We supply bare aircraft to firms that build complete observation systems. They add their own radio software, ground station and fibre canister. Several of them have asked for a ten-inch camera quadcopter that can fly on a radio link, or on an optical fibre where radio doesn't work. Plan on 5,000 a year. I'd like it to cost us about €1,000 to build, battery and cameras included, so please look hard at anything expensive that doesn't earn its place.

It has to carry a 3 kg canister and hold it through a 3 g jolt. The canister is a round drum, 89 mm across, with a shallow 39 by 51 mm foot and two 20 mm straps. Without it, the aircraft should weigh no more than 3.2 kg ready to fly and hover for 30 minutes. With it, I need 10 minutes. Crews carry it in a case with 520 by 430 by 100 mm inside. They can take off the battery, propellers and antennas for that, but I don't want other loose parts. The battery must swap without tools.

It needs a day and a thermal camera, both standard 19 mm cores, looking forward and adjustable from level to at least 30 degrees up. That's set on the ground, and a hex key is fine. There are three antennas, two for control and one for video, on ordinary SMA-type screw connectors so crews can change them. The fibre plugs into an FC port. Customers load their software over USB-C and won't want to open the body to do it. It'll be flown in drizzle, so think about where water goes.

## Design

The canister decides most of this. I budget 2.55 kg for the aircraft, but the pieces and wire add up to nearer 2.9 kg, so I size the lift on 2.9. With 3 kg on board that is 5.9 × 9.81 / 4 = 14.5 N a rotor. For strength I take 30 N at each motor, its peak. A 3 g jolt on the canister is 3 × 9.81 × 3 = 88 N, call it 90.

**Where the canister goes**

It can ride on top or hang below. Below, the 89 mm drum and its seat would take 95.5 mm of the 99.5 mm under the body, leaving 4 mm above the ground. On top it needs only room between the propellers. So the canister rides on top and the battery hangs below, with 14 mm under it.

The rotors stand 430 mm apart across and 350 mm fore and aft. A blade tip then passes 215 − 127 − 44.5 = 43.5 mm from the drum. Over the motors the frame measures 466 by 386 mm, so it fits the case without folding arms. That spares me four hinges in the thrust path, each carrying about 4 N m.

**Arms and body**

I compare flat arms cut from sheet with round tubes. A 16 mm tube with a 1 mm wall has a second moment of area of 1,331 mm⁴. A 25 mm wide flat arm needs 8.6 mm of thickness to match it, and 4.6 times the material. The tube also hides the motor leads, so it wins.

Carbon laminate would be the stiff choice for tubes and plates, but it costs several times as much as phenolic laminate. With €1,000 to spend, I take phenolic. At 30 N the rear arm sees 30 × 140 = 4,200 N mm at the clamp's face, and 4,200 / 166 = 25 MPa. At the dowel hole inside the clamp it is 33 MPa if the full moment reaches it, before the hole's own stress rise. That rise can be threefold, to about 100 MPa, near the strength of such laminates. So the moment there must be worked out before release, and the wall thickened if need be. The arm bends about 2.5 mm, taking 8 GPa for the laminate. With some 0.15 kg at its end it rings near 45 Hz. The rotor passes that at about 2,700 rpm on its way to the 7,000 rpm of hover. This is the price of the cheaper material, and it needs a fatigue and vibration test.

The body is two routed plates, 2.5 mm thick and 28 mm apart. The electronics stack's screws end 22.5 mm above the lower plate, and the vision computer's plug hangs down to 24.6 mm, so 28 keeps the two 2 mm apart in height. At each corner two die-cast A380 halves squeeze the tube between the plates. One pair of castings serves all four corners, 20,000 of each half a year, which pays for dies. A key in the lower plate sets the arm's heading, and a dowel keeps the tube from turning.

At the outer end a glass-filled nylon mount carries the motor and the leg hinge. Its sleeve is moulded, then bored to 16.05 mm, and a slit lets it close on the tube. Two short screws run into a turned aluminium bush bonded in the tube. They leave the middle open for the leads.

**Rotors and battery**

Each propeller sits straight on the shaft of a bought 3115 motor, 900 rpm per volt. Loaded hover takes about 0.24 N m. The motor gives 0.28 N m continuously, which lifts about 17 N, and 0.5 N m for seconds. The canister's seat is 11 mm ahead of centre, so each front rotor carries about 15 N, still under 17. There is no reducer. Thrust pulls the washer under the shaft up against the lower of two 5 × 11 × 5 bearings. That is 30 N along the axis, where a bearing this small takes about a quarter of its 280 N static rating, or 70 N.

Empty hover draws about 20 A and loaded hover 57 A. From a 15 Ah pack, keeping 15 percent back, that is 15 × 0.85 / 20 = 0.64 h, or 38 minutes, and 13 minutes loaded. A pack of two cells in parallel instead of three saves 0.43 kg, but it gives only about 10 minutes loaded, with nothing left for wind.

The pack sits in a moulded polypropylene holder on two hook-and-loop straps. Its plug is rated for 110 A, against 68 A in loaded hover on a flat pack. Pulling that plug is the only isolator.

**Legs that fold and lock**

Fixed legs make the aircraft 167.5 mm high, too much for the case. Legs that come off are loose parts. So each leg hinges under its motor mount and folds inward until its rubber foot lies on the arm. With the battery off, the folded height is about 87 mm.

The lock is in the leg. A 7075 rod slides in a nylon knuckle, and a spring holds the steel bolt on its top in a notch of the mount. Pulled down 4 mm against 5 to 11 N, the leg folds; swung out, it locks by itself. Standing weight pushes the bolt home and the leg against its stop, because the rod is 5 mm outboard of the pivot. An inward drag has little more than the notch to resist it. I estimate 1 N m there, or 1 / 0.0925 = 11 N at the foot. With the canister on, each foot carries 14.5 N, so a sole that grips can drag harder than that, fold the leg and tip the aircraft with its propellers turning. Where the grip equals the weight, that is 14.5 × 0.0925 = 1.3 N m, before any bounce or snag. Still to be worked out are the hardest drag of a loaded sliding landing, and a notch, bolt and knuckle that bear it. The lock must then be tested in such a landing before release.

**Cameras, canister seat and links**

Both cores share a 49 by 25 mm ASA housing between two cheeks of the moulded nose. A servo would add cost and mass for something set on the ground. Instead, a screw at each side clamps the cheek and a hard nylon washer to the housing. A 3 g jolt on 50 g, 12 mm off the pivot, needs 0.018 N m. I estimate that the clamp holds 0.9 N m new and 0.2 N m when aged and cold. Stops set the range at 0 to 35 degrees.

The canister's seat is a die-cast saddle. A recess stops the foot, and slots take the straps. The vision computer hangs beneath, through an opening in the top plate, and the aluminium spreads its 3 W. A moulded plastic saddle would be lighter but would hold that heat in.

The antennas fan out from a moulded base at the tail. Three motor leads run through each tube and a rubber grommet to the speed controller. Thin coax goes to the antennas, and small plugs serve the signal leads.

The air holes let drizzle in, and on a bare board it can short the circuits. So the autopilot, video transmitter, receiver, vision computer, satellite receiver and compass are conformally coated, like the speed controller. Sockets, buttons, sensor ports and the chip under the thermal pad are masked. Water leaves by openings in the lower plate, but the middle one drains onto the battery, inside its closed rubber pad. That pad needs gaps.

**Building and repairing it**

Arms go on the lower plate first, then the battery socket, camera cradle, electronics, posts, walls and camera. The top plate is built up separately with saddle, computer and antenna base, plugged in and screwed down. Rear deck, antennas, propellers and battery follow. A damaged arm can be replaced, but the top and the autopilot board must come off and three leads be unsoldered.

**Check against the brief**

- 3 kg canister: not met yet, because a sliding landing with it can fold a leg. The lift is to be tested too, above all the motor's heating. The front rotors need about 15 N each, against an estimated 17 N continuous.
- 3 g jolt: 90 N at the drum's axis, 51 mm up, is worst sideways, where it puts 90 × 51 / 40 / 2 = 57 N on each of two saddle screws. The strapped joint is to be tested.
- Mass of 3.2 kg: about 2.9 kg estimated, to be weighed.
- Hover of 30 and 10 minutes: 38 and 13 calculated, to be flown.
- Case: met, 466 × 386 × 87 mm in 520 × 430 × 100. Only the battery, propellers and antennas come off.
- Battery without tools: met, two straps and a plug.
- Cameras: met, two 19 mm cores and 35 degrees of tilt.
- Canister fit: not shown. The recess narrows to 39.2 × 51.2 mm at its floor, less a 0.6 mm radius all round, and leaves 2.5 mm under the drum for foot and straps. I need the foot's height, edge shape and tolerances from the buyer.
- SMA-type antennas and FC port: met, three threaded jacks and a port at the tail.
- USB-C without opening the body: met for the autopilot, behind a rubber plug in the left wall. The vision computer has no such port, so a way to load it must be found.
- Drizzle: to be tested, once the battery pad has gaps. The speed controller, the autopilot and the small boards are coated and the battery socket's terminals are sealed, but the air holes are open and the signal plugs are not sealed.
- 5,000 a year: not shown. Moulding, die casting and routing suit it, but the assembly hours are still to be worked out.
- €1,000: not costed. Phenolic laminate, shared castings and hand-set tilt all serve it. It needs quotes, and the buyer's word on whether the vision computer, which wasn't asked for, earns its place.

The soft arms stay open. The weak spots I accept are about 2 mm of play at the feet, 14 mm of ground clearance, and a tilt clamp that loosens with age. Two changes needed before release are not in the model yet: it still has the weak leg lock and the closed battery pad.

design.py (build123d, millimetres) builds the pieces and their assembly, and ends with product, the parts list, where each made piece names the folder of its shop programs. Its other words: bodies: what moves as one, the first standing still; joins: how the copies of a body hold; joints: a tree, each at 0 in the pose drawn; stops: copies that meet at the end of a range; springs: their two ends; order: each copy with the way it comes from, and how far; show: about six seconds of the product at work; carries: the load of its use; yearly: how many are made in a year; spec: the ratings, loads, sizes and flows of such a product; drives: what moves each axis; tools: tool points with their payload; balances: it walks, flies, swims or balances; harnesses: wires and cables with their ends, holds and runs, cut to length. Part 1 of 3:

FILE: design.py
"""Ten-inch camera quadcopter: two plates, four tube arms, folding legs, twin camera, slung battery, three antennas.
The nose points to -y, the aircraft's left to +x."""
import math

from build123d import *


# Screw holes
M3, M3_TAP_DRILL, M3_CLEAR, M3_SINK = 3, 2.5, 3.4, 6.8  # ISO 273 medium; countersink for ISO 10642
M25, M25_CLEAR, M25_TAP_DRILL, M25_SINK = 2.5, 2.9, 2.05, 4.8
M2, M2_CLEAR, M2_TAP_DRILL, M2_HEAD_BORE = 2, 2.4, 1.6, 4.3
INSERT_D, INSERT_L = 4, 4
NUT_AF, NUT_H = 5.5, 2.4  # ISO 4032 M3
LEAD_IN, DRILL_POINT = 0.4, 118

# Mouldings and die castings
DRAFT, CORE_DRAFT, SHUT_DRAFT = 1, 0.6, 4  # outer faces; ribs and pins; where steel shuts on steel
CAST_DRAFT, CAST_CORE_DRAFT = 1.6, 4
MOULD_PLAY, CORNER_R, ROOT_R = 0.2, 0.8, 0.6

# Rotor pattern and arms; the keys are the sign of y
MOTOR_X, MOTOR_Y, ARM_Z = 215, 175, 116
FRONT, REAR = -1, 1
SWEEP = {FRONT: 20, REAR: 30}
ROOT = {FRONT: 130, REAR: 140}  # motor axis to the root clamp's face
CORNERS = {"front left": (1, FRONT), "front right": (-1, FRONT), "rear right": (-1, REAR), "rear left": (1, REAR)}
TUBE_D, TUBE_WALL, TUBE_HOLE = 16, 1, 3.1
TUBE_BORE = TUBE_D - 2 * TUBE_WALL
BUSH_D, BUSH_L, BUSH_FLANGE_D, BUSH_FLANGE_T = TUBE_BORE - 0.15, 25, TUBE_D - 0.4, 1  # bonded in the tube's motor end
BUSH_BORE, BUSH_MOUTH_D, BUSH_MOUTH_L, BUSH_FLARE = 7, 12, 14.5, 0.8
GROMMET_L, GROMMET_LIP, GROMMET_BORE = 4, 1, 6.5

# Body
GAP, PLATE_T, PLATE_R = 28, 2.5, 3
FLOOR_Z, ROOF_Z = ARM_Z - GAP / 2, ARM_Z + GAP / 2
BELLY_Z, TOP_Z = FLOOR_Z - PLATE_T, ROOF_Z + PLATE_T
NOSE_Y, WAIST_X = -143, 37
TAIL_X, TAIL_Y = 27, 156
NOSE_EDGE = [(38, NOSE_Y), (54, -148)]
WAIST_EDGE = [(45, -82), (WAIST_X, -68), (WAIST_X, 36), (45, 54), (56, 63)]
BELLY_EDGE = [*WAIST_EDGE[:2], (WAIST_X, WAIST_EDGE[3][1]), *WAIST_EDGE[3:]]  # straight on past the rear strap
TAIL_EDGE = [(62, 117), (34, 117), (TAIL_X, 124), (TAIL_X, TAIL_Y)]
WALL_T, WALL_INSET, WALL_R = 1.7, 0.8, 4  # at the top, from where the draft thins the wall
WALL_RIB_R, WALL_RIBS = 1.1, [(44, 54), (55, 64), (68.5, 73), (76, 78)]
WALL_SCREWS = [(33, -27), (33, 7)]
WALL_BOSS_D, WALL_BOSS_H = 5.4, 6
SERVICE, SERVICE_Y, SERVICE_Z, SERVICE_LIP = (22, 8), -9, 119, 1.5
SERVICE_WALL_T, SERVICE_WALL_L = 2.8, 52  # the wall is thicker round its window
LAMP_D, LAMP_Y, LAMP_Z = 3, -22, 118  # status light in the right wall
VENTS, VENT_PITCH, VENT_Y = 7, 4.7, -113
POST_D, EYE_D, EYE_BORE, POST_THREAD = 5, 8.8, 5.3, 9
NOSE_POST, FRONT_POST, REAR_POST, TAIL_POST = (53, -142), (45, -89), (47, 63), (21.5, 150.5)
CAMERA_WINDOW = (36, 19, 15.5)  # width, height, middle above the floor
OUTLET, OUTLET_X, OUTLET_PITCH = (20, 4.5), 47, 7
BELLY_WINDOWS = [(9, 34, 32), (113, 30, 10), (137, 11, 24)]  # y, width, length
TIES, TIE_SLOT, TIE_SPAN = {FRONT: (25, -80, 15), REAR: (34, 69, -45)}, (5, 2.2), 7  # x, y, heading
HATCH = (33, 90)
COAX_WINDOW, COAX_WINDOW_Y = (38, 18), 128
SOCKET_WINDOW = (18, 18)

# Root clamps
CLAMP_L, CLAMP_W, CLAMP_R, CLAMP_SLIT = 18, 28, 3, 0.4
SKIRT_Y = CLAMP_W / 2 + MOULD_PLAY + WALL_T  # the walls run on over the clamp's sides
CLAMP_PITCH, CLAMP_THREAD = (10, 21.5), 10.5
KEY, KEY_H, KEY_PLAY = (12, 6), 2, 0.15  # locates and clocks the clamp in the bottom plate
DOWEL_D, DOWEL_L, DOWEL_HOLE = 3, 10, 2.98  # pressed flush with the key
KEEPER_SEAT, KEEPER_THREAD = 7.5, 5.5  # from the tube's axis
CLAMP_POCKET, CLAMP_POCKET_Y, CLAMP_POCKET_Z = (13, 2.6), 5.3, 8.8

# Motor mount: x runs outward along the arm, from the motor's axis
MOTOR_CIRCLE = 19  # 3115 motor, four M3 on a 19 mm circle ("19 x 19")
HEAD_W, HEAD_TOP, LOBE_PITCH, LOBE_R, BLEND_R = 22, 4.5, 16, 4.5, 3.2
SLEEVE_D, SLEEVE_START, SLEEVE_ROUND, SLEEVE_END, SLEEVE_EDGE_R, SLEEVE_BEVEL = 19, 16, 33, 48, 4, 3
RIB_W, KEEL_START, KEEL_DEPTH = 8, 38, 12.5
CROWN = 0.2  # the sleeve's flats stand so much proud of its round, and lose it to the draft
TUBE_SEAT, CORED_SEAT = 16.05, 15.25  # cored with draft, then bored; the slit closes on the tube
SEAT_START, PINCH_X, SLIT_W, SLIT_START = 22, 42, 1, 30
TUBE_START = SEAT_START + BUSH_FLANGE_T
CHANNEL, CHANNEL_X, CHANNEL_FLOOR, PASSAGE, PASSAGE_Z = (13, 9.6), 13.5, 1, (9, 12.4, 3.5), 1.5  # way of the motor's leads
HEAD_BORE_D, HEAD_BORE_TOP, DRAIN_D = 6, 0, 9
HEAD_POCKET, HEAD_POCKET_TOP = (17.6, 3.8), (-0.6, 1.5)  # a cross of two, along and across the arm
HINGE_X, HINGE_DROP, BRACKET_W, TONGUE_W, TONGUE_R, EAR_ROOM_R, FOLD_ROOM = 22, 23.5, 15, 6.2, 9.5, 7.6, 6.2
PIVOT_D, CORED_PIVOT = 4, 3.75  # cored, then reamed
FLUTE_W, FLUTE_PITCH, FLUTE_TOP = 3.2, 5.4, -10.5
FLUTE_L, BRACKET_WEB = (15, 8.5, 13), 3  # they core the bracket and the tongue out
NICHE, NICHE_R, NICHE_X, NICHE_Z = (4, 3.2), 1.1, 18.5, (1.5, -4)
NICHE_FLOOR = 6.5

# Legs, from the pivot
LEG_FOLD = 97  # from upright until the foot lies on the tube
LEAN = {FRONT: 6, REAR: 0}
LEG_L, LEG_OFFSET = ARM_Z - HINGE_DROP, 5
EAR_R, EAR_BOSS_D, EAR_BOSS_H, KNUCKLE_BACK, KNUCKLE_L = 7.25, 12.5, 0.8, 11.5, 15
FORK_W, FORK_R = TONGUE_W + 0.4, TONGUE_R + 0.4
SOCKET_D, SOCKET_TOP, SOCKET_END, NECK_D, NECK_END = 12, 19, 29, 8.4, 34
SHOULDER_L, SHOULDER_THREAD, PIVOT_RECESS_D, PIVOT_SEAT = 10, 4, 7.4, 5.2
ROD_D, ROD_SHOULDER, ROD_END, PIN_PLAY, SLIDE_PLAY = 6.5, 27, 88, 0.05, 0.1
# The rod slides in the knuckle, and a spring holds its bolt in a notch of the tongue. Pulled down, the leg folds; swung out, it locks by itself.
BOLT_D, BOLT_TOP, BOLT_L, BOLT_KEY, BOLT_KEY_L, LOCK_TRAVEL, NOTCH_R = 7, 6, 9, 3, 2.5, 4, 0.8
STEM_D, STEM_TOP, STUD_L, RELIEF_D, RELIEF_W = 4.5, BOLT_TOP + BOLT_L, 5.5, 2.3, 1
SPRING_D, SPRING_WIRE, SPRING_COILS, SPRING_FREE, SPRING_FITTED = 5.9, 0.6, 5, 13.5, 10  # 5 N locked, 11 N pulled
SPRING_SEAT, WEB_T = STEM_TOP + SPRING_FITTED, 1.6
SPRING_ROOM = 0.2  # for the coils' tolerance (EN 15800, grade 1) and their growth when pressed
ROD_GROOVE_D, ROD_GROOVE_W, ROD_BEAD, FOOT_TIGHT = 5, 3, 1.2, 0.6  # the foot's bore is so much under the rod
FOOT_H, FOOT_TOP_D, FOOT_WAIST_D, FOOT_WAIST_Z, FOOT_D, FOOT_RIM_Z, SOLE_D = 20.5, 10.5, 12, 10.5, 18.5, 3, 14.5
SOLE_T = LEG_L - ROD_END

# Motor, 3115 outrunner, from its mounting face
BELL_D, BELL_Z, BELL_RIM_Z, SEAT_Z, CAP_Z = 36, 7, 27.5, 29, 25.2
RING_BORE, MAGNET_BORE, MAGNETS, MAGNET_W = 33.4, 31.4, 14, 5
STATOR_D, STATOR_H, STATOR_Z, TEETH = 31, 15, 8.5, 12
HUB_D, SPIGOT_D, SPIGOT_TOP, BASE_T = 16, 13.5, 24.5, 3.5
BEARING_D, BEARING_W, BEARING_Z = 11, 5, 2.5  # 685ZZ
SHAFT_D, SHAFT_TOP, KNURLS, KNURL_DEPTH = 5, 47, 18, 0.3
BOOT, BOOT_Z = (10.5, 9.4, 3.6), 2.1  # the leads leave sideways, above the mounting face

# Propeller, 10 x 4.5 inch
PROP_PITCH, PROP_HUB_D, PROP_HUB_H, PROP_ROOT_ANGLE, PROP_EDGE, PROP_POSE = 114, 13.5, 11, 32, 0.6, 57
PROP_BORE = 5.1  # for a 5 mm shaft
BLADE = [  # radius, chord, thickness, height of the chord's middle
    (4, 9.5, 5.6, 4.2), (12, 13, 4.8, 4.3), (22, 20.5, 3.4, 4.5), (35, 26, 2.5, 4.5), (50, 26, 2.2, 4.8),
    (70, 23, 1.9, 5.2), (90, 19, 1.6, 5.5), (107, 14.5, 1.3, 5.6), (119, 10, 1.1, 5.6), (127, 4, 0.9, 5.6)]

# Camera, from its pivot
CAMERA_Y, CAMERA_Z, CAMERA_TILT = -164, 122.5, 35
SHELL_W, SHELL_H, SHELL_R, SHELL_FRONT, SHELL_BACK, LID_T = 49, 25, 9, 12, 10, 2
SHELL_T, SHELL_EDGE_R, LID_SPIGOT = 1.6, 1.8, (1.2, 6, 1.5)
LENS_PITCH, LENS_D, BEZEL_D, BEZEL_H = 23, 16, 20.5, 2.5
CORE_W, CORE_L, CORE_R, CORE_SCREW = 19, 6.5, 3, (6, 4.5)  # 19 mm micro camera, M2
LID_SCREW_Z, LID_PILOT, LID_PILOT_L, LID_BOSS_D, LID_SLOT = 9, 1.6, 9, 4.4, (8, 5)
TRUNNION_D, TRUNNION_X, TRUNNION_PAD = 10.6, 24.6, (4.4, 7.6)  # its insert is set flush, and bears on the washer
# A screw at each side clamps the cheek and a hard washer to the trunnion: slackened to set the tilt, then tightened to 0.3 N m.
FRICTION_D, FRICTION_T = 8, 2
BAY_X = TRUNNION_X + FRICTION_T  # the cheeks spring by what the mouldings scatter
PIVOT_BORE = M3 + MOULD_PLAY
GUARD = [  # y; half widths at the bottom and the top, their heights, their corner radii
    (NOSE_Y - MOULD_PLAY, 33.2, 33.2, 86, 132.5, 20, 9), (-154, 32.9, 32.9, 88.7, 131.8, 17, 8.7),
    (-164.5, 32.4, 32.4, 92.9, 130.4, 13.5, 8.3), (-175, 31.6, 31.6, 98.8, 127.8, 9.5, 7.8)]
GUARD_BACK, GUARD_Y, GUARD_EDGE_R, GUARD_T = GUARD[0][0], GUARD[-1][0], 3, 2.2
TILT_SEAT_X = BAY_X + GUARD_T  # under the tilt screw's head
BROW_L, BROW_R, BROW_SLOPE = 5, 4, 6.5  # it bridges the cheeks behind the camera
THROAT_X, MOUTH_X, MOUTH_Z, MOUTH_R = TRUNNION_X + 0.5, 27.4, 102.5, 5
CHIN_X, CHIN_Y, CHIN_Z, CHIN_END = 27, -157.5, 91.5, -111
CHIN_WAY, PLUG_WAY, SCREW_WAY, CHIN_POCKET, CHIN_POCKET_AT = 38, (33, 22), (48, 9), (25, 4.8), (23, -151.6)
SILL_Y, STOP_RIB_X, STOP_RIB_T = -171, 9, 1.6
CRADLE_SCREWS = [(23, -135), (23, -116)]

# Battery, holder and straps
HOLDER_W, HOLDER_Z, HOLDER_FRONT, HOLDER_BACK, HOLDER_R, HOLDER_T = 86, 15, -74, 64, 6, 1.3
HOLDER_WINDOW, HOLDER_WINDOW_Z = (68, 69, 10), 57.5
COWL = [  # the nose cap from its rim to its crest, and on into its mouth: how far the skin has turned, then as the camera's guard
    (0, -71, 42.7, 44.1, 13.8, 98.5, 7.2, 2.2), (10, -77, 41.7, 42.5, 14.1, 98.3, 8, 5), (20, -83, 39.7, 39.4, 15, 98, 10, 7.5),
    (35, -88.5, 37.3, 35, 17, 97.6, 13.5, 9.5), (55, -93, 35.3, 29.8, 20.5, 96.8, 17.5, 11), (75, -95.5, 33.8, 25, 24.3, 95, 20, 11)]
COWL_MOUTH = [(105, -95.5, 32.2, 23.4, 25.9, 93.6, 18.8, 9.6), (140, -94, 30.2, 21.4, 27.9, 91.6, 17.2, 8), (180, -90, 29, 20.3, 29, 90.5, 16.3, 7)]
COWL_CREST_R, COWL_T = 2, 1.8
RIM_Z = BELLY_Z - 1  # the rim stands clear, so that the straps press the pack on its pad
TAB_W, TAB, TAB_PLAY = (6, 20), (1.2, 3.4), (2, 1)  # the rear tab is too wide for a front slot
TAB_X = 10  # a front tab on each side of the capacitor
PACK, PACK_Y = (78, 131, 76), -5
PAD, PAD_BAR = (54, 124, 2), 6
PACK_Z, PACK_FRONT = BELLY_Z - PAD[2] - PACK[2], PACK_Y - PACK[1] / 2
LEAD_X, LEAD_Z = 9, 28
STRAP_Y, STRAP_W, STRAP_T = (-30, 40), 20, 1.2
BUCKLE, BUCKLE_WIRE, BUCKLE_Z = (22.5, 6.5), 1.6, 81
STRAP_WAY, STRAP_KNEE = (22, 2), 89  # for 20 mm webbing
PLUG_Y, PLUG_Z, PLUG, PLUG_END, PLUG_GRIP, PLUG_PITCH = -124, 85, (26, 12.5), (22, 10.5), 9, 12.5  # QS8
INLET, INLET_TOP, INLET_SCREW_X, INLET_EAR_W, PLUG_TIGHT = (27.4, 13.9), 110, 17.5, 7.4, 0.04  # QS8 panel socket
CUP_D, CUP_H, COVER_ROOM, COVER_SKIRT, COVER_T, COVER_LEDGE = 7, 6, 7, 2, 1, 0.6  # solder cups and their cover

# Saddle and rear deck
SADDLE, SADDLE_Y, SADDLE_R, TROUGH_R, TROUGH_DEPTH = (46, 100, 9.5), -11, 5, 46, 4.5
SADDLE_WALL, SADDLE_BOSS_D, SADDLE_SCREWS = 1.6, 5.6, (40, 78)
SADDLE_RIM, TRAY_Z, TRAY_BAY_L, TRAY_KEEL_W, TRAY_R = 3, 4, 52, 15, 1.6
LASH, LASH_Y = (21.5, 2), 13.2  # slots for two 20 mm straps
GRIP, GRIP_Y, GRIP_ANGLE = (8, 20, 1.5), 37, 17
SADDLE_TAP, SADDLE_DRILL = 4.3, 5.1
COMPUTER, COMPUTER_SCREWS, CHIP, CHIP_H, THERMAL_GAP, THERMAL_T = (30, 65), (23, 58), 14, 1.2, 1.2, 1.5  # 58 x 23, M2.5
SADDLE_POCKET = CHIP_H + THERMAL_GAP
DECK_EDGE, DECK_T = [(30, 86), (41, 57), (50, 59), (95, 92), (85, 109)], 2.5
BLOCK_AT, STEP_W, STEP_H, BLOCK_W, BLOCK_H = (54, 94), 28, 5.2, 17, 10
DECK_WALL, DECK_PAD_D = 1.5, 8

# Antennas: a fan of three, leaning back
FAN_Y, FAN_Z, FAN_LEAN, FAN_SPREAD = 121, 111, 20.5, 30.5
MIDDLE_SEAT, SIDE_SEAT, SEAT_D, SEAT_T = 38, 42, 13, 2.5
SEAT_DRAFT = 1.5
BASE_W, BASE_Y, BASE_L, BASE_H, BASE_WALL = 47, 132, 29, 12.5, 1.5
FLANGE, FLANGE_T, BASE_SCREW = (56, 45), 1.5, (21.5, 113.5)
SMA_D, SMA_HOLE, SMA_AF, SMA_PITCH, SMA_TOP, SMA_TAIL = 6.35, 6.5, 8, 25.4 / 36, 15, 10  # SMA, 1/4-36 UNS
COLLAR_D, COLLAR_H, COLLAR_RIBS, COLLAR_GROOVE, COLLAR_Z = 16.5, 8.5, 12, 1.8, (0.5, 11)
COLLAR_ROOM_R = COLLAR_D / 2 + 0.3
DIPOLE_OFFSET, SHORT_DIPOLE_TURN = 24, 108

# Electronics
PCB_T, STACK_PITCH, STACK_Y, VTX_Y = 1.6, 30.5, -30, 86  # 30.5 mm stack pattern, M3
DAMPER_D, DAMPER_NECK, DAMPER_LIP, SPACER_H = 6.4, 4, 2, 4
DAMPER_H = 2 * DAMPER_LIP + PCB_T
ESC, ESC_Z = (54, 50), FLOOR_Z + NUT_H + DAMPER_LIP
PILOT, PILOT_R, PILOT_Z = (62, 72), 3, ESC_Z + DAMPER_H + SPACER_H
POWER_PAD_X, PHASE_PAD_X, PHASE_PITCH = 9.5, 21, 3.5
CAP_D, CAP_L = 12.6, 25
VTX_W, VTX_SINK, VTX_WINDOW = 37, 22, 24
RECEIVER, RECEIVER_AT = (18, 24, 4), (38, 98)
FIBRE, FIBRE_Y, FIBRE_SCREW_X, FIBRE_PORT_D = (30, 32, 10), 137, 10, 8
GNSS_W, GNSS_T = 22, 3.4
USB_Y, BOOT_BUTTON_Y = -6.5, -15.5  # USB-C socket and boot button, behind the service cover
GH_H, GH_L = 4.3, 4.5  # JST GH socket
PILOT_PORTS = {  # what it serves, x, edge, nets from pin 1 on
    "J1": ("Throttle", 1.9, REAR, ("VIN", "VIN", "GND", "GND", "CURRENT", "TELEMETRY", "M1", "M2", "M3", "M4")),
    "J2": ("Transmitter", 15, REAR, ("+12V", "GND", "VTX_VIDEO")),
    "J3": ("Receiver", 24.2, REAR, ("+5V", "GND", "RC_TX", "RC_RX")),
    "J4": ("Fibre", -12, REAR, ("+5V", "GND", "FIBRE_TX", "FIBRE_RX", "FIBRE_VIDEO")),
    "J5": ("Navigation", -23.4, REAR, ("+5V", "GND", "GNSS_TX", "GNSS_RX", "SCL", "SDA")),
    "J6": ("Camera", 10, FRONT, ("+5V", "GND", "DAY", "+5V", "GND", "THERMAL")),
    "J7": ("Computer", -17, FRONT, ("+5V", "+5V", "GND", "GND", "CPU_TX", "CPU_RX", "CPU_VIDEO"))}

UP = (Align.CENTER, Align.CENTER, Align.MIN)
DOWN = (Align.CENTER, Align.CENTER, Align.MAX)
FLIP = Rot(180, 0, 0)


# Places

def both(*points):
    """Each point on the left and on the right."""
    return [(side * p[0], *p[1:]) for p in points for side in (1, -1)]


def grid(w, l, y=0):
    return both((w / 2, y - l / 2), (w / 2, y + l / 2))


def closed(half):
    """A symmetric outline from its left half."""
    return [*half, *[(-x, y) for x, y in reversed(half)]]


def arm_place(side, end):
    heading = end * SWEEP[end] if side > 0 else 180 - end * SWEEP[end]
    return Pos(side * MOTOR_X, end * MOTOR_Y, ARM_Z) * Rot(0, 0, heading)


def clamp_place(side, end):
    return arm_place(side, end) * Pos(-ROOT[end] - CLAMP_L / 2, 0, 0)


def spot(place, x=0, y=0, z=0):
    return tuple((place * Pos(x, y, z)).position)


def way(place, x=0, y=0, z=0):
    return tuple((place * Pos(x, y, z)).position - place.position)


def clamp_spots(points, ends=(FRONT, REAR)):
    return [spot(clamp_place(*c), *p)[:2] for c in CORNERS.values() if c[1] in ends for p in points]


def antenna_place(side):
    return Pos(0, FAN_Y, FAN_Z) * Rot(-FAN_LEAN, 0, 0) * Rot(0, side * FAN_SPREAD, 0) * Pos(0, 0, SIDE_SEAT if side else MIDDLE_SEAT)


def across(y):
    """The upright plane at y, with x to the right and z up; its normal points to the nose."""
    return Plane.XZ.offset(-y)


def run_in(depth, angle=DRAFT):
    """How far a drafted face leans in over this depth."""
    return depth * math.tan(math.radians(angle))


def wall_face(z):
    """The side wall's outer face at this height."""
    return WAIST_X - WALL_INSET - run_in(ROOF_Z - z, CORE_DRAFT)


def holder_lean(z):
    """How far the draft has drawn the battery holder's walls in at this height."""
    return run_in(BELLY_Z + HOLDER_R - z)


def drill_point(d):
    return d / 2 / math.tan(math.radians(DRILL_POINT / 2))


def tube_length(end):
    return ROOT[end] + CLAMP_L - TUBE_START


INNER, OUTER = (-CLAMP_PITCH[0] / 2, 0), (CLAMP_PITCH[0] / 2, 0)
KEEPERS = [(0, CLAMP_PITCH[1] / 2), (0, -CLAMP_PITCH[1] / 2)]
MOTOR_SCREWS = grid(*[MOTOR_CIRCLE / math.sqrt(2)] * 2)
POSTS = both(NOSE_POST, FRONT_POST, REAR_POST, TAIL_POST)
STACK, VTX_SCREWS = grid(STACK_PITCH, STACK_PITCH, STACK_Y), grid(STACK_PITCH, STACK_PITCH, VTX_Y)
CLAMP_SCREWS = clamp_spots(grid(*CLAMP_PITCH))
BOTTOM_SINKS = [*CLAMP_SCREWS, *POSTS, *STACK]
BOTTOM_HOLES = [*VTX_SCREWS, *both(*CRADLE_SCREWS, (INLET_SCREW_X, PLUG_Y), (FIBRE_SCREW_X, FIBRE_Y))]
TOP_SINKS = [*clamp_spots([INNER, OUTER], [FRONT]), *clamp_spots([OUTER], [REAR]), *both(NOSE_POST, FRONT_POST)]
DECK_SCREWS = [*clamp_spots([INNER], [REAR]), *both(REAR_POST)]
TOP_HOLES = [*DECK_SCREWS, *both(BASE_SCREW, TAIL_POST)]
TOP_SMALL_HOLES = [*grid(*SADDLE_SCREWS, SADDLE_Y), *[((k - (VENTS - 1) / 2) * VENT_PITCH, VENT_Y) for k in range(VENTS)]]
TAB_Y = [y - end * (holder_lean(RIM_Z) + HOLDER_T / 2) for y, end in ((HOLDER_FRONT, FRONT), (HOLDER_BACK, REAR))]
TABS = [*both((TAB_X, TAB_Y[0], TAB_W[0])), (0, TAB_Y[1], TAB_W[1])]


def half_section(points):
    """The outline (radius, z) of a round piece."""
    with BuildSketch(Plane.XZ) as section:
        with BuildLine():
            Polyline(*points, close=True)
        make_face()
    return section.sketch


def drafted(outline, plane, depth, angle=DRAFT):
    """The outline, laid on the plane and extruded with draft: it narrows on its way, or widens if the angle is negative."""
    neutral = Plane(plane.origin, z_dir=plane.z_dir * depth)
    prisms = [Solid.extrude(plane * face, plane.z_dir * depth) for face in outline.faces()]
    return Part([prism.draft(prism.faces() - prism.faces().filter_by(plane), neutral, angle) for prism in prisms])


def pin(d, depth, angle=CORE_DRAFT):
    """What a core pin leaves: d across at the origin, widening along z."""
    with BuildPart() as hole:
        Cone(d / 2, d / 2 + run_in(depth, angle), depth, align=UP)
    return hole.part


def roots(form, z):
    """The edges at which something rises from the level face at this height."""
    return [edge for face in form.faces().filter_by(Plane.XY).filter_by_position(Axis.Z, z - 0.01, z + 0.01) for wire in face.inner_wires() for edge in wire.edges()]


def rib_section(y, bottom_x, top_x, bottom, top, bottom_r, top_r, inset=0):
    """A cross section of a lofted skin: a trapezoid with round corners."""
    with BuildSketch(across(y)) as section:
        Polygon(*closed([(bottom_x - inset, bottom + inset), (top_x - inset, top - inset)]), align=None)
        fillet(section.vertices().group_by(Axis.Y)[0], bottom_r - inset)
        fillet(section.vertices().group_by(Axis.Y)[-1], top_r - inset)
    return section.sketch


# Body

def plate_outline(waist):
    def corner(end, x, y):
        return spot(clamp_place(1, end), x * (CLAMP_L / 2 + 1), y * SKIRT_Y)[:2]

    with BuildSketch() as outline:
        Polygon(*closed([*NOSE_EDGE, corner(FRONT, -1, -1), corner(FRONT, 1, -1), corner(FRONT, 1, 1), *waist,
                         corner(REAR, 1, -1), corner(REAR, 1, 1), *TAIL_EDGE[1:]]), align=None)
        fillet(outline.vertices(), PLATE_R)
    return outline.sketch


def bottom_windows():
    with BuildSketch() as windows:
        for x, y, w in TABS:
            with Locations((x, y)):
                SlotOverall(w + TAB_PLAY[0], TAB[0] + TAB_PLAY[1])
        with Locations(*[Pos(0, 0, -ARM_Z) * clamp_place(*c) for c in CORNERS.values()]):
            SlotOverall(KEY[0] + KEY_PLAY, KEY[1] + KEY_PLAY)
        with Locations(*[Pos(side * x, y) * Rot(0, 0, side * heading) for x, y, heading in TIES.values() for side in (1, -1)]), GridLocations(TIE_SPAN, 0, 2, 1):
            SlotOverall(*TIE_SLOT, rotation=90)
        with Locations((0, PLUG_Y)):
            RectangleRounded(INLET[0] + 0.4, INLET[1] + 0.4, 2)
        for y, w, l in (*BELLY_WINDOWS, (VTX_Y, VTX_WINDOW, VTX_WINDOW)):
            with Locations((0, y)):
                RectangleRounded(w, l, 2)
    return windows.sketch


def top_windows():
    with BuildSketch() as windows:
        with Locations((0, SADDLE_Y)):
            RectangleRounded(*HATCH, PLATE_R)
        with Locations((0, COAX_WINDOW_Y)):
            RectangleRounded(*COAX_WINDOW, PLATE_R)
        with Locations(*both(BLOCK_AT)):
            RectangleRounded(*SOCKET_WINDOW, PLATE_R)
    return windows.sketch


def make_bottom_plate():
    with BuildPart() as plate:
        extrude(plate_outline(BELLY_EDGE), PLATE_T)
        extrude(bottom_windows(), PLATE_T, mode=Mode.SUBTRACT)
        with Locations(*BOTTOM_HOLES):
            Hole(M3_CLEAR / 2)
        with Locations(*[Pos(*p) * Rot(180, 0, 0) for p in BOTTOM_SINKS]):
            CounterSinkHole(M3_CLEAR / 2, M3_SINK / 2, counter_sink_angle=90)
    return plate.part


def make_top_plate():
    with BuildPart() as plate:
        extrude(plate_outline(WAIST_EDGE), PLATE_T)
        extrude(top_windows(), PLATE_T, mode=Mode.SUBTRACT)
        with Locations(*TOP_HOLES):
            Hole(M3_CLEAR / 2)
        with Locations(*TOP_SMALL_HOLES):
            Hole(M25_CLEAR / 2)
        with Locations(*[(*p, PLATE_T) for p in both(*WALL_SCREWS)]):
            CounterSinkHole(M25_CLEAR / 2, M25_SINK / 2, counter_sink_angle=90)
        with Locations(*[(*p, PLATE_T) for p in TOP_SINKS]):
            CounterSinkHole(M3_CLEAR / 2, M3_SINK / 2, counter_sink_angle=90)
    return plate.part


def wall_plan(post):
    """The top of the stretch of wall, from root clamp to root clamp, that has an eye on this standoff."""
    def corner(end, x, y):
        return spot(clamp_place(1, end), x * CLAMP_L / 2, y * (SKIRT_Y + WALL_INSET))[:2]

    def round_clamp(end):
        return [corner(end, -1, -1), corner(end, 2, -1), corner(end, 2, 1), corner(end, -1, 1)]

    with BuildSketch() as edge:
        Polygon(*closed([*NOSE_EDGE, *round_clamp(FRONT), *WAIST_EDGE, *round_clamp(REAR), *TAIL_EDGE]), align=None)
        fillet(edge.vertices(), WALL_R)
    with BuildSketch() as room:
        offset(edge.sketch, -WALL_INSET - WALL_T - CORNER_R)
        with Locations(*POSTS):
            Circle(EYE_D / 2 + CORNER_R, mode=Mode.SUBTRACT)
        offset(amount=CORNER_R)
    with BuildSketch() as rib_line:
        offset(edge.sketch, -WALL_INSET - WALL_T / 4)
    with BuildSketch() as plan:
        offset(edge.sketch, -WALL_INSET)
        with Locations(*[rib_line.wire().closest_points((*p, 0))[0] for p in WALL_RIBS]):
            Circle(WALL_RIB_R)
        add(room.sketch, mode=Mode.SUBTRACT)
        with Locations(*[Pos(0, 0, -ARM_Z) * clamp_place(*c) * Pos(CLAMP_L / 2 - CLAMP_R, 0) for c in CORNERS.values()]):
            Rectangle(CLAMP_L, 3 * SKIRT_Y, align=(Align.MIN, Align.CENTER), mode=Mode.SUBTRACT)
        with Locations(*POSTS):
            Circle(EYE_BORE / 2, mode=Mode.SUBTRACT)
    return min(plan.faces(), key=lambda face: face.distance_to((*post, 0)))


def plain_wall(post):
    return drafted(wall_plan(post), Plane.XY.offset(GAP), -GAP, CORE_DRAFT)


def camera_window(reach=WALL_T):
    with BuildSketch() as window, Locations((0, CAMERA_WINDOW[2])):
        RectangleRounded(*CAMERA_WINDOW[:2], PLATE_R)
    return drafted(window.sketch, across(NOSE_Y + WALL_INSET + WALL_T), reach, -DRAFT)


def service_window(reach=SERVICE_WALL_T):
    """Passes a USB-C plug."""
    with BuildSketch() as window, Locations((SERVICE_Y, SERVICE_Z - FLOOR_Z)):
        SlotOverall(*SERVICE)
    return drafted(window.sketch, Plane.YZ.offset(WAIST_X - WALL_INSET - SERVICE_WALL_T), reach, -CORE_DRAFT)


def lamp_hole(reach=WALL_T):
    with BuildSketch() as hole, Locations((LAMP_Y, LAMP_Z - FLOOR_Z)):
        Circle(LAMP_D / 2 + PIN_PLAY)
    return drafted(hole.sketch, Plane.YZ.offset(WALL_INSET + WALL_T - WAIST_X), -reach, -CORE_DRAFT)


def air_outlets(reach=WALL_T):
    """Cooling air enters behind the camera and leaves here."""
    with BuildSketch() as slots, Locations(*both((OUTLET_X, GAP / 2))), GridLocations(OUTLET_PITCH, 0, 3, 1):
        SlotOverall(*OUTLET, rotation=90)
    return drafted(slots.sketch, across(TAIL_EDGE[0][1] - WALL_INSET - WALL_T), -reach, -CORE_DRAFT)


def make_nose_wall():
    with BuildPart() as wall:
        add(plain_wall(NOSE_POST))
        add(camera_window(), mode=Mode.SUBTRACT)
    return wall.part


def wall_pilots(side):
    return [Pos(side * x, y, GAP - WALL_BOSS_H) * pin(M25_TAP_DRILL, WALL_BOSS_H) for x, y in WALL_SCREWS]


def side_wall(*pads):
    with BuildSketch() as bosses, Locations(*WALL_SCREWS):
        Circle(WALL_BOSS_D / 2)
        Rectangle(WALL_BOSS_D / 2, WALL_BOSS_D, align=(Align.MIN, Align.CENTER))
    with BuildSketch() as strap_ways, Locations(*[(WAIST_X, y) for y in STRAP_Y]):
        Rectangle(WAIST_X, STRAP_WAY[0])
    with BuildPart() as wall:
        add([plain_wall(FRONT_POST), *pads, drafted(bosses.sketch, Plane.XY.offset(GAP), -WALL_BOSS_H)])
        add(drafted(strap_ways.sketch, Plane.XY, STRAP_WAY[1], SHUT_DRAFT), mode=Mode.SUBTRACT)
        add(wall_pilots(1), mode=Mode.SUBTRACT)
    return wall.part


def make_left_wall():
    with BuildSketch() as pad, Locations((WAIST_X - WALL_INSET - WALL_T / 2, SERVICE_Y)):
        Trapezoid(SERVICE_WALL_L, SERVICE_WALL_T - WALL_T / 2, 30, rotation=90, align=(Align.CENTER, Align.MIN))
    with BuildPart() as wall:
        add(side_wall(drafted(pad.sketch, Plane.XY.offset(GAP), -GAP, CORE_DRAFT)))
        add(service_window(), mode=Mode.SUBTRACT)
    return wall.part


def make_right_wall():
    with BuildPart() as wall:
        add(side_wall())
        mirror(about=Plane.YZ, mode=Mode.REPLACE)
        add(lamp_hole(), mode=Mode.SUBTRACT)
    return wall.part


def make_tail_wall():
    with BuildPart() as wall:
        add(plain_wall(TAIL_POST))
        with BuildSketch(across(TAIL_Y)) as notch:  # for the fibre port
            Trapezoid(FIBRE_PORT_D + 2, FIBRE[2], 90 - SHUT_DRAFT, align=(Align.CENTER, Align.MIN))
            fillet(notch.vertices().group_by(Axis.Y)[-1], FIBRE_PORT_D / 2)
        extrude(amount=WALL_INSET + WALL_T, mode=Mode.SUBTRACT)
        add(air_outlets(), mode=Mode.SUBTRACT)
    return wall.part


def clamp_casting():
    """The upper half, cored out from the plate's face, with a notch for each keeper screw."""
    with BuildSketch() as plan:
        RectangleRounded(CLAMP_L, CLAMP_W, CLAMP_R)
    with BuildSketch() as pockets, GridLocations(0, 2 * CLAMP_POCKET_Y, 1, 2):
        SlotOverall(*CLAMP_POCKET)
    with BuildSketch() as notches, GridLocations(0, CLAMP_W, 1, 2):
        SlotCenterToCenter(CLAMP_W - CLAMP_PITCH[1], M2_HEAD_BORE, rotation=90)
    with BuildPart() as cores:
        add(drafted(pockets.sketch, Plane.XY.offset(CLAMP_POCKET_Z), GAP / 2 - CLAMP_POCKET_Z, -CAST_CORE_DRAFT))
        fillet(cores.edges().group_by(Axis.Z)[0], CORNER_R)
        add(drafted(notches.sketch, Plane.XY.offset(KEEPER_SEAT), GAP / 2 - KEEPER_SEAT, -2 * CAST_DRAFT))
    with BuildPart() as half:
        add(drafted(plan.sketch, Plane.XY.offset(CLAMP_SLIT / 2), (GAP - CLAMP_SLIT) / 2, CAST_DRAFT))
        Cylinder(TUBE_D / 2, CLAMP_L, rotation=(0, 90, 0), mode=Mode.SUBTRACT)
        add(cores.part, mode=Mode.SUBTRACT)
    return half.part


def keyed_casting():
    with BuildSketch() as key:
        SlotOverall(*KEY)
    with BuildPart() as half:
        add([FLIP * clamp_casting(), drafted(key.sketch, Plane.XY.offset(-GAP / 2), -KEY_H, CAST_CORE_DRAFT)])
        chamfer(half.edges().group_by(Axis.Z)[0], LEAD_IN)
    return half.part


def make_lower_clamp():
    with BuildPart() as clamp:
        add(keyed_casting())
        with Locations(*grid(*CLAMP_PITCH)):
            Hole(M3_CLEAR / 2)
        with Locations(*KEEPERS):
            Hole(M2_TAP_DRILL / 2)
            Hole(M2 / 2, KEEPER_THREAD)
        Hole(DOWEL_HOLE / 2)
    return clamp.part


def make_upper_clamp():
    with BuildPart() as clamp:
        add(clamp_casting())
        with Locations(*grid(*CLAMP_PITCH)):
            Hole(M3_TAP_DRILL / 2)
            Cylinder(M3 / 2, CLAMP_THREAD, align=UP, mode=Mode.SUBTRACT)
        with Locations(INNER, OUTER):
            Hole(M3 / 2)
        with Locations(*KEEPERS):
            Hole(M2_CLEAR / 2)
    return clamp.part


def arm_tube(end):
    """From the motor end, along -x."""
    length = tube_length(end)
    with BuildPart() as tube:
        with BuildSketch(Plane.YZ):
            Circle(TUBE_D / 2)
            Circle(TUBE_D / 2 - TUBE_WALL, mode=Mode.SUBTRACT)
        extrude(amount=-length)
        with Locations((TUBE_START - PINCH_X, 0)):
            Hole(TUBE_HOLE / 2)
        with Locations((CLAMP_L / 2 - length, 0)):
            Cylinder(TUBE_HOLE / 2, TUBE_D, align=DOWN, mode=Mode.SUBTRACT)
    return tube.part


def make_front_tube():
    return arm_tube(FRONT)


def make_rear_tube():
    return arm_tube(REAR)


def make_tube_bush():
    """From its flange along -z. It backs the tube's wall and takes a pinch screw from each side; the motor's leads pass between their tips."""
    r, flange, mouth, bore = BUSH_D / 2, BUSH_FLANGE_D / 2, BUSH_MOUTH_D / 2, BUSH_BORE / 2
    funnel = drill_point(BUSH_MOUTH_D - BUSH_BORE)
    with BuildPart() as bush:
        revolve(half_section([(mouth + LEAD_IN, 0), (flange, 0), (flange, -BUSH_FLANGE_T), (r, -BUSH_FLANGE_T), (r, LEAD_IN - BUSH_L), (r - LEAD_IN, -BUSH_L),
                              (bore + BUSH_FLARE, -BUSH_L), (bore, BUSH_FLARE - BUSH_L), (bore, -BUSH_MOUTH_L - funnel), (mouth, -BUSH_MOUTH_L), (mouth, -LEAD_IN)]), Axis.Z)
        with Locations(Plane.YZ), Locations((0, SEAT_START - PINCH_X)):
            Hole(M3 / 2)
    return bush.part


# Motor mount

def mount_plan():
    with BuildSketch() as plan:
        Rectangle(HEAD_W, HEAD_W)
        Rectangle(SLEEVE_START + 1, SLEEVE_D, align=(Align.MAX, Align.CENTER))
        with GridLocations(LOBE_PITCH, LOBE_PITCH, 2, 2):
            Circle(LOBE_R)
        sides = (HEAD_W / 2, SLEEVE_D / 2)
        fillet([v for v in plan.vertices() if v.X > -SLEEVE_START and (round(abs(v.Y), 3) in sides or round(v.X, 3) in sides)], BLEND_R)
    return plan.sketch


def lead_channel():
    """The motor's leads dip into it under the bell, and go on through the passage into the tube."""
    with BuildSketch() as channel, Locations((-CHANNEL_X, 0)):
        RectangleRounded(*CHANNEL, BLEND_R)
    return channel.sketch


def lock_notch(lean):
    """About the pivot: the leg's bolt stands on its floor, and its flank keeps the leg from folding."""
    flank = LEG_OFFSET - BOLT_D / 2 - PIN_PLAY
    with BuildSketch() as notch, Locations(Rot(0, 0, lean) * Pos(flank, -BOLT_TOP)):
        Rectangle(TONGUE_R, TONGUE_R, align=(Align.MIN, Align.MAX))
        Circle(NOTCH_R, align=(Align.MIN, Align.CENTER))
    return notch.sketch


def ear_room(lean):
    """What the leg's ears sweep, about the pivot; its outer edge is the leg's stop."""
    reach = 2 * TONGUE_R
    with BuildSketch() as room:
        Circle(EAR_ROOM_R)
        Polygon((0, 0), (0, FOLD_ROOM), (-reach, FOLD_ROOM), (-reach, -reach), (reach, -reach), (reach, reach * math.tan(math.radians(lean))), align=None)
    return room.sketch


def flutes():
    with BuildSketch() as row:
        for k, length in enumerate(FLUTE_L, -1):
            with Locations((k * FLUTE_PITCH - HINGE_X, FLUTE_TOP - length / 2)):
                SlotOverall(length, FLUTE_W, rotation=90)
    return row.sketch


def niches():
    with BuildSketch() as pair, Locations(*[(-NICHE_X, z) for z in NICHE_Z]):
        RectangleRounded(*NICHE, NICHE_R)
    return pair.sketch


def sideways(outline, start, end, angle=DRAFT):
    """A side view, extruded with draft from start to end on both sides of the arm."""
    return [drafted(outline, across(side * start), side * (start - end), angle) for side in (1, -1)]


def mount_blank():
    """Head, sleeve and hinge bracket, before they are cored out."""
    r, flat = SLEEVE_D / 2, SLEEVE_D / 2 + CROWN
    with BuildSketch() as block:
        Polygon((-SLEEVE_ROUND, -flat), (-SLEEVE_START, -flat), (-SLEEVE_START, flat - SLEEVE_BEVEL), (-SLEEVE_START - SLEEVE_BEVEL, flat), (-SLEEVE_ROUND, flat), align=None)
    with BuildSketch() as rib:
        Polygon((-SLEEVE_END, -KEEL_DEPTH), (-KEEL_START, -KEEL_DEPTH), (-KEEL_START, -flat), (-SLIT_START, -flat), (-SLIT_START, flat), (-SLEEVE_END, flat), align=None)
    with BuildSketch() as bracket, Locations((-HINGE_X, -HINGE_DROP)):
        Circle(TONGUE_R)
        Rectangle(2 * TONGUE_R, HINGE_DROP - r + 1, align=(Align.CENTER, Align.MIN))
    with BuildPart() as blank:
        add(sideways(block.sketch, 0, flat + 1))
        with BuildSketch(Plane.YZ) as square, Locations((0, flat)):
            RectangleRounded(2 * flat, 2 * SLEEVE_D, SLEEVE_EDGE_R, align=(Align.CENTER, Align.MAX))
        extrude(amount=-SLEEVE_END, mode=Mode.INTERSECT)
        with Locations(Plane.YZ.offset(-SLEEVE_END)):
            Cylinder(r, SLEEVE_END - SLIT_START, align=UP)
        add([*sideways(rib.sketch, 0, RIB_W / 2), *sideways(bracket.sketch, 0, BRACKET_W / 2), drafted(mount_plan(), Plane.XY.offset(HEAD_TOP), -HEAD_TOP - r)])
        split(bisect_by=Plane.YZ.offset(CROWN - SLEEVE_END))
    return blank.part


def tube_core():
    """The tube's seat as it is moulded, and behind it the passage for the motor's leads."""
    with BuildSketch() as passage:
        RectangleRounded(*PASSAGE)
    with BuildPart() as core:
        add(drafted(passage.sketch, Plane.YZ.offset(-CHANNEL_X), CHANNEL_X - SEAT_START, -DRAFT))
        with Locations(Pos(-SEAT_START, 0) * Rot(0, -90, 0)):
            add(pin(CORED_SEAT, SLEEVE_END - SEAT_START))
    return core.part


def upper_cores():
    """The leads' channel, and the upper pinch screw's hole and spot face."""
    with BuildPart() as cores:
        add(drafted(lead_channel(), Plane.XY.offset(CHANNEL_FLOOR), SLEEVE_D, -DRAFT))
        for d, z in ((TUBE_HOLE, TUBE_BORE / 2), (HEAD_BORE_D, SLEEVE_D / 2)):
            with Locations((-PINCH_X, 0, z)):
                add(pin(d, SLEEVE_D / 2))
    return cores.part


def lower_cores():
    """The motor's screw holes, the drain that also clears its shaft, the head's pockets, and the lower pinch screw's hole."""
    with BuildPart() as cores:
        for turn, top in zip((0, 90), HEAD_POCKET_TOP):
            with BuildSketch(mode=Mode.PRIVATE) as pocket:
                RectangleRounded(*HEAD_POCKET, CORNER_R, rotation=turn)
            add(drafted(pocket.sketch, Plane.XY.offset(top), -SLEEVE_D, -DRAFT))
        for d, places, z in ((DRAIN_D, [(0, 0)], HEAD_TOP), (M3_CLEAR, MOTOR_SCREWS, HEAD_TOP), (HEAD_BORE_D, MOTOR_SCREWS, HEAD_BORE_TOP),
                             (TUBE_HOLE, [(-PINCH_X, 0)], -TUBE_BORE / 2), (HEAD_BORE_D, [(-PINCH_X, 0)], -SLEEVE_D / 2)):
            with Locations(*[Pos(*p, z) * FLIP for p in places]):
                add(pin(d, z + SLEEVE_D))
    return cores.part


def mount_moulding(lean):
    pivot = Pos(-HINGE_X, -HINGE_DROP)
    with BuildSketch() as through:
        with Locations(pivot):
            Circle(CORED_PIVOT / 2)
            add(lock_notch(lean))
        with Locations((-SLEEVE_END, 0)):
            SlotOverall(2 * (SLEEVE_END - SLIT_START), SLIT_W)
    with BuildPart() as mount:
        add(mount_blank())
        add([*sideways(pivot * ear_room(lean), TONGUE_W / 2, SLEEVE_D, -CORE_DRAFT), *sideways(flutes(), BRACKET_WEB / 2, SLEEVE_D, -CORE_DRAFT),
             *sideways(niches(), NICHE_FLOOR, SLEEVE_D, -DRAFT), *sideways(through.sketch, 0, SLEEVE_D, -CORE_DRAFT)], mode=Mode.SUBTRACT)
        add([tube_core(), upper_cores(), lower_cores()], mode=Mode.SUBTRACT)
    return mount.part


def motor_mount(lean):
    with BuildPart() as mount:
        add(mount_moulding(lean))
        with Locations(Plane.YZ.offset(-SLEEVE_END)):
            Cylinder(TUBE_SEAT / 2, SLEEVE_END - SEAT_START, align=UP, mode=Mode.SUBTRACT)
            Cone(TUBE_D / 2 + LEAD_IN + CROWN, TUBE_D / 2, LEAD_IN + CROWN, align=UP, mode=Mode.SUBTRACT)
        with Locations(Plane.XZ), Locations((-HINGE_X, -HINGE_DROP)):
            Hole(PIVOT_D / 2)
    return mount.part


def make_motor_mount():
    return motor_mount(LEAN[FRONT])


def make_rear_motor_mount():
    return motor_mount(LEAN[REAR])


# Legs

def fork_slot(reach):
    """The slot between the ears, open upward and inward, and under it the stepped bore for bolt, spring and stem; 0.6 degrees of draft."""
    slope = math.tan(math.radians(CORE_DRAFT))
    with BuildPart() as slot:
        with BuildSketch(Plane.XZ):
            with BuildLine():
                Polyline((FORK_R, 0), (FORK_R, reach), (-reach, reach), (-reach, -FORK_R), (0, -FORK_R))
                RadiusArc((FORK_R, 0), (0, -FORK_R), FORK_R)
            make_face()
        extrude(amount=FORK_W, both=True)
        with BuildSketch(Plane.YZ):
            Polygon(*closed([(FORK_W / 2 - reach * slope, -reach), (FORK_W / 2 + reach * slope, reach)]), align=None)
        extrude(amount=reach, both=True, mode=Mode.INTERSECT)
        for d, floor in ((BOLT_D, STEM_TOP + LOCK_TRAVEL), (SPRING_D + SPRING_ROOM, SPRING_SEAT), (STEM_D, SPRING_SEAT + WEB_T)):
            with Locations((LEG_OFFSET, 0, -floor)):
                Cone(d / 2 + SLIDE_PLAY, d / 2 + SLIDE_PLAY + (floor + reach) * slope, floor + reach, align=UP)
    return slot.part


def rod_socket(depth):
    r = ROD_D / 2 + SLIDE_PLAY
    with BuildPart() as socket, Locations((LEG_OFFSET, 0, -SPRING_SEAT - WEB_T)):
        Cone(r + depth * math.tan(math.radians(CORE_DRAFT)), r, depth, align=DOWN)
    return socket.part

def make_leg_knuckle():
    r, far = SOCKET_D / 2, 2 * KNUCKLE_L
    with BuildPart() as knuckle:
        with BuildSketch(Plane.XZ):
            Circle(EAR_R)
            Polygon((0, 0), (-6, -3), (LEG_OFFSET - r - 0.5, -KNUCKLE_L), (LEG_OFFSET - r - 0.5, -NECK_END), (KNUCKLE_BACK, -NECK_END), (KNUCKLE_BACK, 0), align=None)
        extrude(amount=BRACKET_W / 2, both=True, taper=DRAFT)
        fillet([e for e in knuckle.edges().filter_by(Axis.Z) if e.center().X > FORK_R and abs(e.center().Y) > FORK_W], 1.5)
        with BuildSketch(Plane.XZ), Locations((LEG_OFFSET, 0)):
            Polygon((r, -SOCKET_TOP), (r, -SOCKET_END), (NECK_D / 2, -NECK_END), (far, -NECK_END), (far, far - r - SOCKET_TOP), align=None)
        revolve(axis=Axis((LEG_OFFSET, 0, 0), (0, 0, 1)), mode=Mode.SUBTRACT)
        Cylinder(EAR_BOSS_D / 2, BRACKET_W + 2 * EAR_BOSS_H, rotation=(90, 0, 0))
        add([fork_slot(far), rod_socket(far)], mode=Mode.SUBTRACT)
        with Locations(Plane.XZ):
            Hole(PIVOT_D / 2 + PIN_PLAY)
        with BuildSketch(across(-PIVOT_SEAT)):
            Circle(PIVOT_RECESS_D / 2)
        extrude(amount=PIVOT_D, taper=-DRAFT, mode=Mode.SUBTRACT)
        with BuildSketch(across(SHOULDER_L - PIVOT_SEAT)):
            RegularPolygon(NUT_AF / 2 + PIN_PLAY, 6, major_radius=False)
        extrude(amount=-PIVOT_D, taper=-DRAFT, mode=Mode.SUBTRACT)
    return knuckle.part


def make_lock_bolt():
    with BuildPart() as bolt:
        Cylinder(BOLT_D / 2, BOLT_L, align=UP)
        chamfer(bolt.edges().filter_by(GeomType.CIRCLE).sort_by(Axis.Z)[-1], LEAD_IN)
        Hole(M3 / 2)
        extrude(hexagon(BOLT_KEY + PIN_PLAY, BOLT_L), -BOLT_KEY_L, mode=Mode.SUBTRACT)
    return bolt.part


def make_lock_spring():
    return ring(SPRING_D, SPRING_D - 2 * SPRING_WIRE, SPRING_FITTED)


def make_leg_rod():
    """From its lower end: bead and groove for the foot, shank, stem for the spring, M3 stud for the bolt."""
    r, groove, stem, relief, stud = ROD_D / 2, ROD_GROOVE_D / 2, STEM_D / 2, RELIEF_D / 2, M3 / 2
    shoulder, seat = ROD_END - ROD_SHOULDER, ROD_END - STEM_TOP
    with BuildPart() as rod:
        revolve(half_section([(0, 0), (r - LEAD_IN, 0), (r, LEAD_IN), (r, ROD_BEAD), (groove, ROD_BEAD), (groove, ROD_BEAD + ROD_GROOVE_W),
                              (r, ROD_BEAD + ROD_GROOVE_W), (r, shoulder - LEAD_IN), (r - LEAD_IN, shoulder), (stem, shoulder), (stem, seat),
                              (relief, seat), (relief, seat + RELIEF_W), (stud, seat + RELIEF_W), (stud, seat + STUD_L - LEAD_IN),
                              (stud - LEAD_IN, seat + STUD_L), (0, seat + STUD_L)]), Axis.Z)
        fillet(rod.edges().filter_by(GeomType.CIRCLE).filter_by_position(Axis.Z, shoulder - 0.1, shoulder + 0.1).sort_by(SortBy.RADIUS)[0], LEAD_IN)
    return rod.part


FOOT_OUTSIDE = [(0, 0), (SOLE_D / 2, 0), (FOOT_D / 2, FOOT_RIM_Z), (FOOT_WAIST_D / 2, FOOT_WAIST_Z), (FOOT_TOP_D / 2, FOOT_H)]


def make_foot():
    r, groove, bead = (ROD_D - FOOT_TIGHT) / 2, (ROD_GROOVE_D - FOOT_TIGHT) / 2, SOLE_T + ROD_BEAD
    with BuildPart() as foot:
        revolve(half_section([*FOOT_OUTSIDE, (r + FOOT_TIGHT, FOOT_H), (r, FOOT_H - FOOT_TIGHT), (r, bead + ROD_GROOVE_W), (groove, bead + ROD_GROOVE_W - 1),
                              (groove, bead), (r, bead), (r, SOLE_T + LEAD_IN), (r - LEAD_IN, SOLE_T), (0, SOLE_T)]), Axis.Z)
    return foot.part


# Bought: propellers

def blade_angle(radius):
    return min(math.atan(PROP_PITCH / (2 * math.pi * radius)), math.radians(PROP_ROOT_ANGLE))


def blade_section(radius, chord, thickness, height):
    """A flat-bottomed aerofoil with its leading edge toward +y."""
    angle = blade_angle(radius)

    def point(s, lift):
        return (0.5 - s) * chord * math.cos(angle), height + (0.5 - s) * chord * math.sin(angle) + lift

    back = [point(s, PROP_EDGE / 2 + full * (thickness - PROP_EDGE)) for s, full in ((0, 0), (0.12, 0.65), (0.35, 1), (0.7, 0.62), (1, 0))]
    with BuildSketch(Plane.YZ.offset(radius)) as section:
        with BuildLine():
            Spline(*back)
            Polyline(back[-1], point(1, -PROP_EDGE / 2), point(0, -PROP_EDGE / 2), back[0])
        make_face()
    return section.sketch


def make_propeller_ccw():
    with BuildPart() as propeller:
        blade = loft([blade_section(*row) for row in BLADE])
        add(blade, rotation=(0, 0, 180))
        Cylinder(PROP_HUB_D / 2, PROP_HUB_H, rotation=(0, 0, 90), align=UP)
        Hole(PROP_BORE / 2)
    return propeller.part


def make_propeller_cw():
    with BuildPart() as propeller:
        add(make_propeller_ccw())
        mirror(about=Plane.XZ, mode=Mode.REPLACE)
    return propeller.part


# Camera

LENSES = both((LENS_PITCH / 2, 0))
CORE_SCREWS = [(k * CORE_SCREW[0], k * CORE_SCREW[1]) for k in (1, -1)]
LID_SCREWS = [(0, LID_SCREW_Z), (0, -LID_SCREW_Z)]
RIDGE_Y = CAMERA_Y - run_in(SHELL_H / 2 - run_in(SHELL_BACK), CAMERA_TILT / 2 + DRAFT)  # where the camera's underside, level and tilted right up, crosses itself
SILL_Z = CAMERA_Z - SHELL_H / 2 + run_in(CAMERA_Y + SHELL_BACK - RIDGE_Y)


def throat_x(y):
    return THROAT_X + run_in(GUARD_BACK - BROW_L - y, CORE_DRAFT)


def guard_skin(wall):
    with BuildPart() as skin:
        loft([rib_section(*row, wall) for row in GUARD])
    return skin.part


def cradle_form():
    """The round guard, and the chin that reaches back under the bottom plate."""
    with BuildSketch() as chin:
        Polygon(*closed([(CHIN_X, GUARD_BACK), (CHIN_X - run_in(CHIN_END - GUARD_BACK, CORE_DRAFT), CHIN_END)]), align=None)
        fillet(chin.vertices().group_by(Axis.Y)[-1], PLATE_R)
    with BuildPart() as form:
        add(guard_skin(0))
        fillet(form.faces().sort_by(Axis.Y)[0].edges(), GUARD_EDGE_R)
        split(bisect_by=Plane.XY.offset(CHIN_Z))
        extrude(Pos(0, 0, CHIN_Z) * chin.sketch, BELLY_Z - CHIN_Z)
    return form.part


def stop_ribs():
    """The camera lies on their tops when level, and on their backs when tilted right up."""
    with BuildPart() as ribs:
        with BuildSketch(across(CAMERA_Y)), Locations(*both((STOP_RIB_X, CHIN_Z))):
            Rectangle(STOP_RIB_T, GAP, align=(Align.CENTER, Align.MIN))
        extrude(amount=CAMERA_Y - GUARD_Y, taper=-DRAFT)
        with BuildSketch(Plane.YZ):
            Polygon((GUARD_Y, CHIN_Z), (CAMERA_Y, CHIN_Z), (CAMERA_Y, SILL_Z - run_in(CAMERA_Y - RIDGE_Y, CAMERA_TILT + DRAFT)), (RIDGE_Y, SILL_Z), (GUARD_Y, SILL_Z), align=None)
        extrude(amount=CHIN_X, both=True, mode=Mode.INTERSECT)
    return ribs.part


def cradle_room():
    """The guard is hollow from behind, with a flat pad for each friction washer."""
    top, inner = BELLY_Z - run_in(CHIN_END - GUARD_BACK, CORE_DRAFT), SILL_Y + GUARD_T
    with BuildSketch() as over_chin:
        Polygon(*closed([(CHIN_WAY / 2, CHIN_Z + WALL_T), (CHIN_WAY / 2, top), (WAIST_X, top), (WAIST_X, TOP_Z)]), align=None)
        fillet(over_chin.vertices(), 2 * CORNER_R)
    way_out = drafted(over_chin.sketch, across(CHIN_END), CHIN_END - GUARD_Y, CORE_DRAFT)
    with BuildPart() as pads:
        with BuildSketch(Plane.YZ), Locations((GUARD_Y, CAMERA_Z)):
            SlotCenterToCenter(2 * (CAMERA_Y - GUARD_Y), TRUNNION_D)
            Polygon(*[(u, k * (TRUNNION_D / 2 + run_in(CAMERA_Y - GUARD_Y - u))) for u, k in ((0, -1), (CAMERA_Y - GUARD_Y, -1), (CAMERA_Y - GUARD_Y, 1), (0, 1))], align=None)
        extrude(amount=WAIST_X, both=True)
        with BuildSketch(Plane.XY.offset(BELLY_Z)):
            Polygon(*closed([(BAY_X + run_in(y - CAMERA_Y, CORE_DRAFT), y) for y in (GUARD_Y - GAP, GUARD_BACK)]), align=None)
        extrude(amount=TOP_Z - BELLY_Z, mode=Mode.SUBTRACT)
    with BuildPart() as room:
        with BuildSketch(Plane.YZ) as profile:
            Polygon((GUARD_BACK, CHIN_Z), (GUARD_BACK, ROOF_Z), (inner, ROOF_Z - run_in(GUARD_BACK - inner, BROW_SLOPE)), (inner, SILL_Z - 1),
                    (GUARD_Y + WALL_T, MOUTH_Z - WALL_T), (CHIN_Y, CHIN_Z), align=None)
            fillet(profile.vertices().filter_by_position(Axis.X, GUARD_Y, CAMERA_Y), 2 * CORNER_R)
        extrude(amount=WAIST_X, both=True)
        add(guard_skin(GUARD_T), mode=Mode.INTERSECT)
        add(way_out, mode=Mode.INTERSECT)
        add([pads.part, stop_ribs()], mode=Mode.SUBTRACT)
        add(split(way_out, across(GUARD_BACK), Keep.BOTTOM, mode=Mode.PRIVATE))
    return room.part


def cradle_mouth():
    """The guard closes in on the camera from below and from both sides, and is open above it as far back as the brow."""
    brow, top = GUARD_BACK - BROW_L, TOP_Z + SHELL_H
    with BuildPart() as mouth:
        loft([rib_section(y, throat_x(y), throat_x(y), SILL_Z, top, SHELL_R, 1) for y in (CAMERA_Y, SILL_Y)]
             + [rib_section(GUARD_Y, MOUTH_X, MOUTH_X, MOUTH_Z, top, MOUTH_R, 1)], ruled=True)
        with BuildSketch(Plane.XY.offset(CAMERA_Z)) as opening:
            Polygon(*closed([(throat_x(y), y) for y in (CAMERA_Y, brow)]), align=None)
            fillet(opening.vertices().group_by(Axis.Y)[-1], BROW_R)
        extrude(amount=SHELL_H)
    return mouth.part


def chin_cores():
    """Room for the battery's plug and its socket's screws, a pocket in each corner of the chin, and holes for the inserts."""
    with BuildSketch() as pockets, Locations(*both(CHIN_POCKET_AT)):
        SlotOverall(*CHIN_POCKET, rotation=90)
    with BuildSketch() as notch:
        with Locations((0, CHIN_END)):
            Rectangle(PLUG_WAY[0], 2 * PLUG_WAY[1])
        with Locations((0, PLUG_Y)):
            Rectangle(*SCREW_WAY)
        fillet(notch.vertices(), 2)
    with BuildPart() as cores:
        add(drafted(pockets.sketch, Plane.XY.offset(CHIN_Z), BELLY_Z - GUARD_T - CHIN_Z))
        fillet(cores.edges().group_by(Axis.Z)[-1], CORNER_R)
        add(drafted(notch.sketch, Plane.XY.offset(CHIN_Z), BELLY_Z - CHIN_Z))
        with Locations(*[(*p, CHIN_Z) for p in both(*CRADLE_SCREWS)]):
            Cylinder(INSERT_D / 2, BELLY_Z - CHIN_Z, align=UP)
    return cores.part


def pivot_hole(side, reach=PIVOT_D):
    with BuildPart() as hole, Locations(Pos(side * TILT_SEAT_X, CAMERA_Y, CAMERA_Z) * Rot(0, side * 90, 0)):
        Cylinder(PIVOT_BORE / 2, GUARD_T + LEAD_IN, align=DOWN)
        add(pin(PIVOT_RECESS_D, reach))
    return hole.part


def make_camera_cradle():
    with BuildPart() as cradle:
        add(cradle_form())
        for hollow in (cradle_room(), cradle_mouth(), chin_cores(), pivot_hole(1), pivot_hole(-1)):
            add(hollow, mode=Mode.SUBTRACT)
    return cradle.part
